We install and service vacuum forelines and pump ports on semiconductor and laboratory tools.
We need a reusable centering ring with its O-ring, to join two identical ISO-K 63 or ISO-F 63 flanges.

1. Volume: 10,000 a year.
2. Price: 9 euros at most, complete, cleaned and bagged.
3. Flanges: each has a recess 70 mm in diameter and 4.5 mm deep, with a sharp edge. Clamped flange faces stand 3.9 mm apart (ISO 1609). The seal fits either way round.
4. The flange bore behind the recess is 66 mm. Nothing may stand into it.
5. The two pipe axes stay within 0.5 mm of each other.
6. Four claw clamps give 5 to 20 kN in all. Overtightening must not change the squeeze on the rubber.
7. Before clamping, the seal stays within the flange's 95 mm rim. Once clamped, hot or cold, it stays inside the claws, which stand on a 96.6 mm circle.
8. Pressure runs from 1e-8 mbar to 1.5 bar absolute. Helium leakage in a short spray test is below 1e-8 mbar l/s. Venting to 1.3 bar must not push the rubber outward, even on greasy flanges.
9. Temperature runs from -15 to 150 C. The gas carries traces of acid vapour. Fitters wipe parts with isopropyl alcohol.
10. Joints are opened about 20 times a year. The seal is handled as one unit with no loose pieces, and the O-ring is changed by gloved hand, without tools.

## Design

## What the joint asks

Three loads matter.

- **Clamping:** up to 20 kN, which must end in metal, not rubber.
- **Vacuum:** air pushes the O-ring inward, and presses the flanges together with about 530 N (0.101 N/mm² on an 81.7 mm circle).
- **Venting:** 0.3 bar pushes the O-ring outward. Greasy flanges mean that I can't count on the rubber's friction.

So the O-ring needs a stop on its inside, a stop between the flanges and some backing on its outside.

## Centring and stopping in one piece

A single turned ring does the first two jobs. Its section is a T on its side: a thin sleeve, with a web standing outward at half its length. The sleeve's ends are lips that enter the recesses, and the web is the 3.9 mm stop.

The lips are 69.6 mm across in the 70 mm recess. Each flange can shift 0.2 mm, so the pipe axes stay within 0.4 mm. The bore is 66.8 mm, which leaves a 1.4 mm sleeve wall and clears the 66 mm flange bore even when the ring sits off centre.

Each lip is 2 mm high and the free rubber stands 0.7 mm above the web, so a lip is 1.3 mm into its recess before the rubber touches. The root radius is 0.1 mm and runs out at 69.8 mm, so on a centred ring it clears the sharp recess edge and the web can seat flat. A lip hard against its recess has to slide back by up to 0.1 mm as the faces close.

The web bears on the flange from 70 to 77.3 mm, about 840 mm². At 20 kN that is 24 MPa on average, little for stainless steel 304, which yields above 140 MPa even at 150 C.

## The cord and its seat

The price rules out a special moulding, so I take standard O-ring 337, 75.57 x 5.33 mm. The faces squeeze it from 5.33 to 3.9 mm, or 27%. With the cord's ±0.13 mm it is 25 to 29%.

The web's edge has a concave seat of the cord's own radius, 0.55 mm deep, so the O-ring can't roll off sideways as it could from a flat edge. The 76.4 mm root stretches it by 1.1%, which keeps it in place. FKM takes the 150 C bake; nitrile would harden.

## Backing the cord from outside

| Choice | Options | Outcome |
| --- | --- | --- |
| Outer backing | none; closed ring; split ring | split ring |
| What shuts it | its own stiffness; coil spring all round; short coil across the split | short coil |
| Spring ends | hooks in drilled holes; plain ends, crimped | crimped |

With no backing, little but friction resists venting.

A closed ring fails on volume. The cord's section is 22.3 mm². A ring that grips it, 85.9 mm in bore with a groove inside, leaves only 19.2 mm² between the flanges, so they would never reach the stop. Opened up to about 87.4 mm, it has room, but clears the free cord's 87.1 mm crown and falls off.

A split ring does both: it grips the free cord and opens as the rubber spreads.

## A groove that holds on

The outer ring is 92.9 mm outside, 85.9 mm in bore and 3.8 mm thick. That is 0.1 mm less than the web, so it can slide between the clamped flanges.

Its inner groove is about 3.2 mm wide at the rounded mouth and 0.8 mm deep. The two rounded edges ride on the cord and the root takes its crown. At rest on the cord, the bore overlaps the crown by about 0.5 mm, so the ring can't slip off.

The split is sawn 0.8 mm wide. On the cord it rests between about 0.3 and 2 mm, depending on cord thickness. At drawn sizes it doesn't shut, so the spring pulls on rubber and not on the ring's own ends.

To pass over the cord, the bore must grow by 1.16 mm, which opens the split by 3.6 mm (π x 1.16).

## The closing spring

The ring's own stiffness is about 0.5 N per mm of opening (EI/3πR³, with I = 6.1 mm⁴). On a thin cord the split rests narrower than sawn, so the ring alone would sit loose.

A spring all round the rim would be about 286 mm long and need a joint. A 28 mm length across the split does the job. It is a 1.8 mm close-wound coil of 0.3 mm wire, lying 0.1 mm under the rim in a groove 2.2 mm wide and 1.9 mm deep. The groove runs all round because a lathe cuts it that way.

Both groove walls are pinched onto the coil about 3 mm from each end. This needs neither formed hooks nor holes through the 0.8 mm of metal between the two grooves.

At 0.31 N/mm and 1 N of initial tension, the spring pulls about 1.7 N at rest. For the worst case I take the thickest cord at 150 C, where I estimate 10 mm of opening:

- **Spring:** 4.7 N, or about 870 MPa in the wire (8FD/πd³ x 1.31), about 40% of its strength.
- **Outer ring:** about 140 MPa (0.212 x E x c x opening/R²), well under the 215 MPa or so at which 6061-T6 yields at 150 C.

## Materials and processes at 10,000 a year

| Piece | Material | Process | What it asks of the shape |
| --- | --- | --- | --- |
| Centering ring | stainless steel 304 | turned from tube in two set-ups, passivated, cleaned | bore and seat cut in one chucking; flat lands beside the seat, no knife edges |
| O-ring | FKM | bought | standard size |
| Outer ring | aluminium 6061-T6 | turned from tube in one set-up, slit in stacks, tumbled | grooves for stock inserts; split as wide as a stock saw |
| Closing spring | stainless spring steel 301 | bought (such stock is usually wound from the similar 302), cut from straight stock | plain ends |

The centering ring meets acid vapour, which attacks bare aluminium, so it is stainless. Most of its surfaces locate the flanges or carry the cord, so a casting would still need turning nearly all over. The outer ring stays on the air side, so it can be aluminium, which cuts faster and dents easily onto the spring.

## Order of assembly

1. Clean and dry everything.
2. Lay the spring in the rim groove across the split and crimp it near one end.
3. Put a 0.8 mm shim in the split, draw the spring from 26 to 28 mm and crimp it near the other end.
4. Stretch the O-ring over the web into its seat, without twist.
5. Spread the outer ring over the O-ring and let it close. Bag.

## Check against the brief

| Need | Verdict |
| --- | --- |
| 1. Volume | Met by choice of process: about 45 a working day, by lathe work, stacked sawing and stock bought parts |
| 2. 9 euros | Not costed. Served by the standard O-ring, aluminium outer ring and plain-ended spring |
| 3. Flange fit | Met with the ring centred: 2 mm lips in 4.5 mm recesses, 3.9 mm stop, symmetric. Seating with a lip hard against its recess is to be tested; if it hangs up, the lip's root needs an undercut |
| 4. 66 mm bore | Met: 66.8 mm, clear by 0.2 mm when off centre |
| 5. Axes within 0.5 mm | Met at drawn sizes: 0.4 mm. The tolerances of lips and recesses must share the 0.1 mm left |
| 6. Clamping | To be tested. The stop bears 24 MPa on average at 20 kN, but the claws pull outside it and can bend the flanges over the rubber; that bending must be worked out first. That 5 kN closes the joint is also to be tested; I estimate 1.3 to 2.5 kN |
| 7. Room | Loose: met, about 93.7 of 95 mm with the thickest cord and the lips' play. Clamped: open, see below; to be tested |
| 8. Pressure and leakage | Venting to 1.3 bar: open with the thinnest cord, cold (see below); to be tested. Leakage: to be tested |
| 9. Temperature and gas | Materials suit: FKM is good for about -15 to 200 C, and it and the metals take isopropyl alcohol; to be tested on the assembly |
| 10. Handling | One unit: met. Spreading takes about 4.5 N at the split; to be tried in gloves. Life at 20 openings a year: to be tested |

Weak spots, still open:

- **Room at the claws.** Clamped, the rim grows to about 94.9 mm. With the thickest cord at 150 C I estimate 96.1 mm, past the flange's rim. Add 0.4 mm for the lips' play and only 0.1 mm on the diameter is left inside the claws, if the ring stays round. Its opened shape must be worked out before release; if it doesn't fit, the rim must shrink or the cords be sorted for thickness.
- **Venting on greasy flanges.** At 1.3 bar the pressure makes a hoop pull of 4.5 N (0.03 x 3.9 x 38.75). Spring and ring hold about 6.6 N with a nominal cord, but only about 5.2 N with the thinnest, and less when cold. At 1.5 bar the pull is 7.6 N, so there the rubber's friction must help. The hold with the thinnest cord, cold, must be worked out before release; if it falls below 4.5 N, the closing spring must be made stronger.
- **Play of the outer ring.** It has only 0.1 mm between the flanges, so web and ring thickness must be held closely.
- **Crimps.** The 0.8 mm groove walls lean in by 18 degrees and must not crack; samples will show.

design.py (build123d, millimetres) builds the pieces and their assembly, and ends with product, the parts list, where each made piece names the folder of its shop programs. Its other words: bodies: what moves as one, the first standing still; joins: how the copies of a body hold; order: each copy with the way it comes from, and how far; stands: false if it is held, hung or bolted down; mounted: what a wall, door or bench holds; set: formed after fitting; part_of: the larger machine; yearly: how many are made in a year; spec: the ratings, loads, sizes and flows of such a product.

FILE: design.py
"""ISO63 centering ring with its O-ring and a split, spring-closed outer ring.

Every piece is built about the z axis, with its middle plane at z = 0 and the split toward +x.
"""
from math import cos, radians, sin, tan, tau

from build123d import *


# Centering ring
PILOT_D = 69.6
BORE_D = 66.8
WIDTH = 7.9  # over both lips
WEB_T = 3.9  # the stop between the flange faces, ISO 1609
WEB_D = 77.5
SEAT_D = 76.4  # root of the concave seat; it stretches the O-ring by 1.1%
LIP_CHAMFER = 0.2
LIP_ROOT_R = 0.1  # runs out 0.2 under the recess's diameter
WEB_EDGE_R = 0.1  # spares the rubber

# O-ring, AS568 size 337, FKM 75 Shore A; the two flange faces squeeze it by 27%, down to the web
O_RING_BORE = 75.57
CORD = 5.33
CORD_CIRCLE_R = (SEAT_D + CORD) / 2

# Outer ring, drawn as turned and slit. The O-ring springs it open, and the split takes up the cord's
# tolerance of +-0.13: it rests 0.3 to 2 wide, so the brims always bear on the rubber.
UNDERSIZE = 0.1  # turned this much under its fitted diameters
OUTER_D = 93 - UNDERSIZE
OUTER_BORE_D = 86 - UNDERSIZE
OUTER_T = WEB_T - 0.1  # free to slide outward between the clamped flanges
RIM_EDGE_R = 0.3
BORE_CHAMFER = 0.1
VEE_W = 3  # groove that straddles the cord, and takes its crown when it is squeezed
VEE_ANGLE = 45  # its flanks, from the axis
VEE_ROOT_R = 1.7
VEE_APEX_R = OUTER_BORE_D / 2 + VEE_W / 2 * tan(radians(VEE_ANGLE))
BRIM_R = 0.3  # the groove's two edges, which ride on the rubber
GROOVE_W = 2.2
GROOVE_DEPTH = 1.9  # sinks the spring just under the rim
GROOVE_ROOT_R = OUTER_D / 2 - GROOVE_DEPTH
SPLIT_W = 0.8
CRIMP_ANGLE = 14  # to each side of the split
CRIMP_LEAN = 18  # the groove walls are pinched in by this angle: 0.13 a side past the coil's outside
CRIMP_PUNCH_R = 5
CRIMP_BED = 0.03  # the walls wrap the coil; the metal that flows between its turns is a smooth bed

# Closing spring: a straight length of close-wound extension spring stock, crimped in stretched.
# At 0.31 N/mm it pulls 1.4 N with the split shut, 1.7 N at rest and 4.7 N at the most, clamped and hot.
WIRE = 0.3
COIL_D = 1.8
INITIAL_TENSION = 1  # newtons, wound in
SPRING_FREE = 26
SPRING_FITTED = 28  # along the groove
COILS = round(SPRING_FREE / WIRE) - 1
SPRING_PATH_R = GROOVE_ROOT_R + COIL_D / 2

AXIS_HEIGHT = OUTER_D / 2
SPLIT_RISE = 15.5


def corners_at(sketch, radius):
    return sketch.vertices().filter_by_position(Axis.X, radius - 0.01, radius + 0.01)


def make_centering_ring():
    with BuildPart() as ring:
        with BuildSketch(Plane.XZ) as section:
            with Locations((BORE_D / 2, 0)):
                Rectangle((PILOT_D - BORE_D) / 2, WIDTH, align=(Align.MIN, Align.CENTER))  # sleeve
                Rectangle((WEB_D - BORE_D) / 2, WEB_T, align=(Align.MIN, Align.CENTER))  # web
            lip_edges = section.vertices().group_by(Axis.Y)
            chamfer(lip_edges[0] + lip_edges[-1], LIP_CHAMFER)
            fillet(corners_at(section, PILOT_D / 2).sort_by(Axis.Y)[1:3], LIP_ROOT_R)
            fillet(corners_at(section, WEB_D / 2), WEB_EDGE_R)
            with Locations((CORD_CIRCLE_R, 0)):
                Circle(CORD / 2, mode=Mode.SUBTRACT)  # seat
        revolve(axis=Axis.Z)
    return ring.part


def make_o_ring():
    with BuildPart() as o_ring:
        Torus(CORD_CIRCLE_R, CORD / 2)  # as stretched onto its seat, but not thinned by 0.03
    return o_ring.part


def make_outer_ring_blank():
    """The outer ring as turned and slit, before it is crimped."""
    with BuildPart() as ring:
        with BuildSketch(Plane.XZ) as section:
            with Locations((OUTER_BORE_D / 2, 0)):
                Rectangle((OUTER_D - OUTER_BORE_D) / 2, OUTER_T, align=(Align.MIN, Align.CENTER))
            fillet(corners_at(section, OUTER_D / 2), RIM_EDGE_R)
            chamfer(corners_at(section, OUTER_BORE_D / 2), BORE_CHAMFER)
            Polygon((OUTER_BORE_D / 2, -VEE_W / 2), (VEE_APEX_R, 0), (OUTER_BORE_D / 2, VEE_W / 2),
                    align=None, mode=Mode.SUBTRACT)
            fillet(corners_at(section, OUTER_BORE_D / 2).sort_by(Axis.Y)[1:3], BRIM_R)
            fillet(corners_at(section, VEE_APEX_R), VEE_ROOT_R)
            with Locations((OUTER_D / 2, 0)):
                SlotOverall(2 * GROOVE_DEPTH, GROOVE_W, mode=Mode.SUBTRACT)  # rim groove
        revolve(axis=Axis.Z)
        Box(OUTER_D, SPLIT_W, WIDTH, align=(Align.MIN, Align.CENTER, Align.CENTER), mode=Mode.SUBTRACT)
    return ring.part


def crimp_punches(height):
    """Four round punches that lean into the planes z = +-height, from the groove's root outward."""
    with BuildPart() as punch:
        leaning = Plane((GROOVE_ROOT_R, 0, height), x_dir=(0, 1, 0),
                        z_dir=(cos(radians(CRIMP_LEAN)), 0, -sin(radians(CRIMP_LEAN))))
        with BuildSketch(leaning.offset(-0.5)):
            with Locations((0, CRIMP_PUNCH_R)):
                Circle(CRIMP_PUNCH_R)
        extrude(amount=2 * GROOVE_DEPTH)
        mirror(about=Plane.XY)
    return [Rot(Z=side * CRIMP_ANGLE) * punch.part for side in (1, -1)]


def make_outer_ring():
    """Both groove walls are pinched onto the spring near each of its ends."""
    with BuildPart() as pinched_walls:
        add(crimp_punches(GROOVE_W / 2))
        Cylinder(OUTER_D / 2, GROOVE_W, mode=Mode.INTERSECT)
        Torus(SPRING_PATH_R, COIL_D / 2 - CRIMP_BED, mode=Mode.SUBTRACT)
    with BuildPart() as ring:
        add(make_outer_ring_blank())
        add(pinched_walls.part)
        add(crimp_punches(OUTER_T / 2), mode=Mode.SUBTRACT)
    return ring.part


def on_coil(turns):
    """The middle of the wire after so many turns, as the spring lies flexed into the rim groove."""
    wind_r = (COIL_D - WIRE) / 2
    radius = SPRING_PATH_R + wind_r * cos(tau * turns)
    angle = (turns / COILS - 0.5) * (SPRING_FITTED - WIRE) / SPRING_PATH_R
    return radius * cos(angle), radius * sin(angle), -wind_r * sin(tau * turns)


def make_closing_spring():
    with BuildPart() as spring:
        with BuildLine():
            wire = Spline([on_coil(step / 12) for step in range(12 * COILS + 1)])
        with BuildSketch(Plane(wire @ 0, z_dir=wire % 0)):
            Circle(WIRE / 2)
        sweep(is_frenet=True)
    return spring.part


TO_SPLIT = (0, -cos(radians(SPLIT_RISE)), sin(radians(SPLIT_RISE)))
ON_EDGE = Location(Plane((0, 0, AXIS_HEIGHT), x_dir=TO_SPLIT, z_dir=(-1, 0, 0)))

if __name__ == "__main__":
    assembly = Compound(children=[
        ON_EDGE * make_centering_ring(),  # Centering ring-1
        ON_EDGE * make_o_ring(),  # O-ring-1
        ON_EDGE * make_outer_ring(),  # Outer ring-1
        ON_EDGE * make_closing_spring(),  # Closing spring-1
    ])

product = {
    "name": "ISO63 centering ring with O-ring and outer ring",
    "yearly": 10000,
    "pieces": {
        "Centering ring": {"folder": "centering_ring", "material": "stainless steel 304", "finish": "stainless"},
        "O-ring": {"bought": f"ORING {O_RING_BORE}x{CORD}", "material": "rubber FKM", "finish": "black rubber",
                   "grams": 10.5},
        "Outer ring": {"folder": "outer_ring", "material": "aluminium 6061-T6", "finish": "aluminium", "set": True},
        "Closing spring": {"bought": f"extension spring stock {COIL_D} x {WIRE} x {SPRING_FREE}, close-wound, "
                                     f"stress-relieved, initial tension {INITIAL_TENSION} N",
                           "material": "stainless spring steel 301", "finish": "stainless", "grams": 0.23},
    },
    # The outer ring flexes: clamping spreads the rubber, which opens the split by 6 against the spring and takes
    # the rim to 94.9 (by 10 and to 96.1 with the thickest cord at 150 C; ISO-K 63 claws stand on 96.6).
    "bodies": {"ring": ["Centering ring-1", "O-ring-1", "Outer ring-1", "Closing spring-1"]},
    "joins": [
        ["O-ring-1", "Centering ring-1", "snap"],
        ["Outer ring-1", "O-ring-1", "snap"],
        ["Outer ring-1", "Closing spring-1", "crimp"],
    ],
    "order": [
        {"put": ["Centering ring-1"]},
        {"put": ["O-ring-1"], "from": [-1, 0, 0], "travel": 15},  # stretched over the web's edge
        {"group": "outer", "steps": [
            {"put": ["Outer ring-1"]},
            # Crimped at one end, drawn out to its fitted length and crimped at the other
            {"put": ["Closing spring-1"], "from": list(TO_SPLIT), "travel": 10}]},
        {"put": ["@outer"], "from": [-1, 0, 0], "travel": 15},
    ],
    "stands": False,
    "mounted": ["Centering ring-1"],  # clamped between the line's two flanges
    "part_of": "vacuum line",
    "spec": {
        "mates": [["Centering ring-1", "ISO63 ring"]],
        "size": [WIDTH, OUTER_D, OUTER_D],
        "grams": 61,
        "vacuum": ["Centering ring-1", "O-ring-1"],
        "wetted": ["Centering ring-1", "O-ring-1"],
        "mbar": 1e-8,
        "bar": 1.5,  # absolute
        "bake_c": 150,
        "range_c": [-15, 150],
    },
}
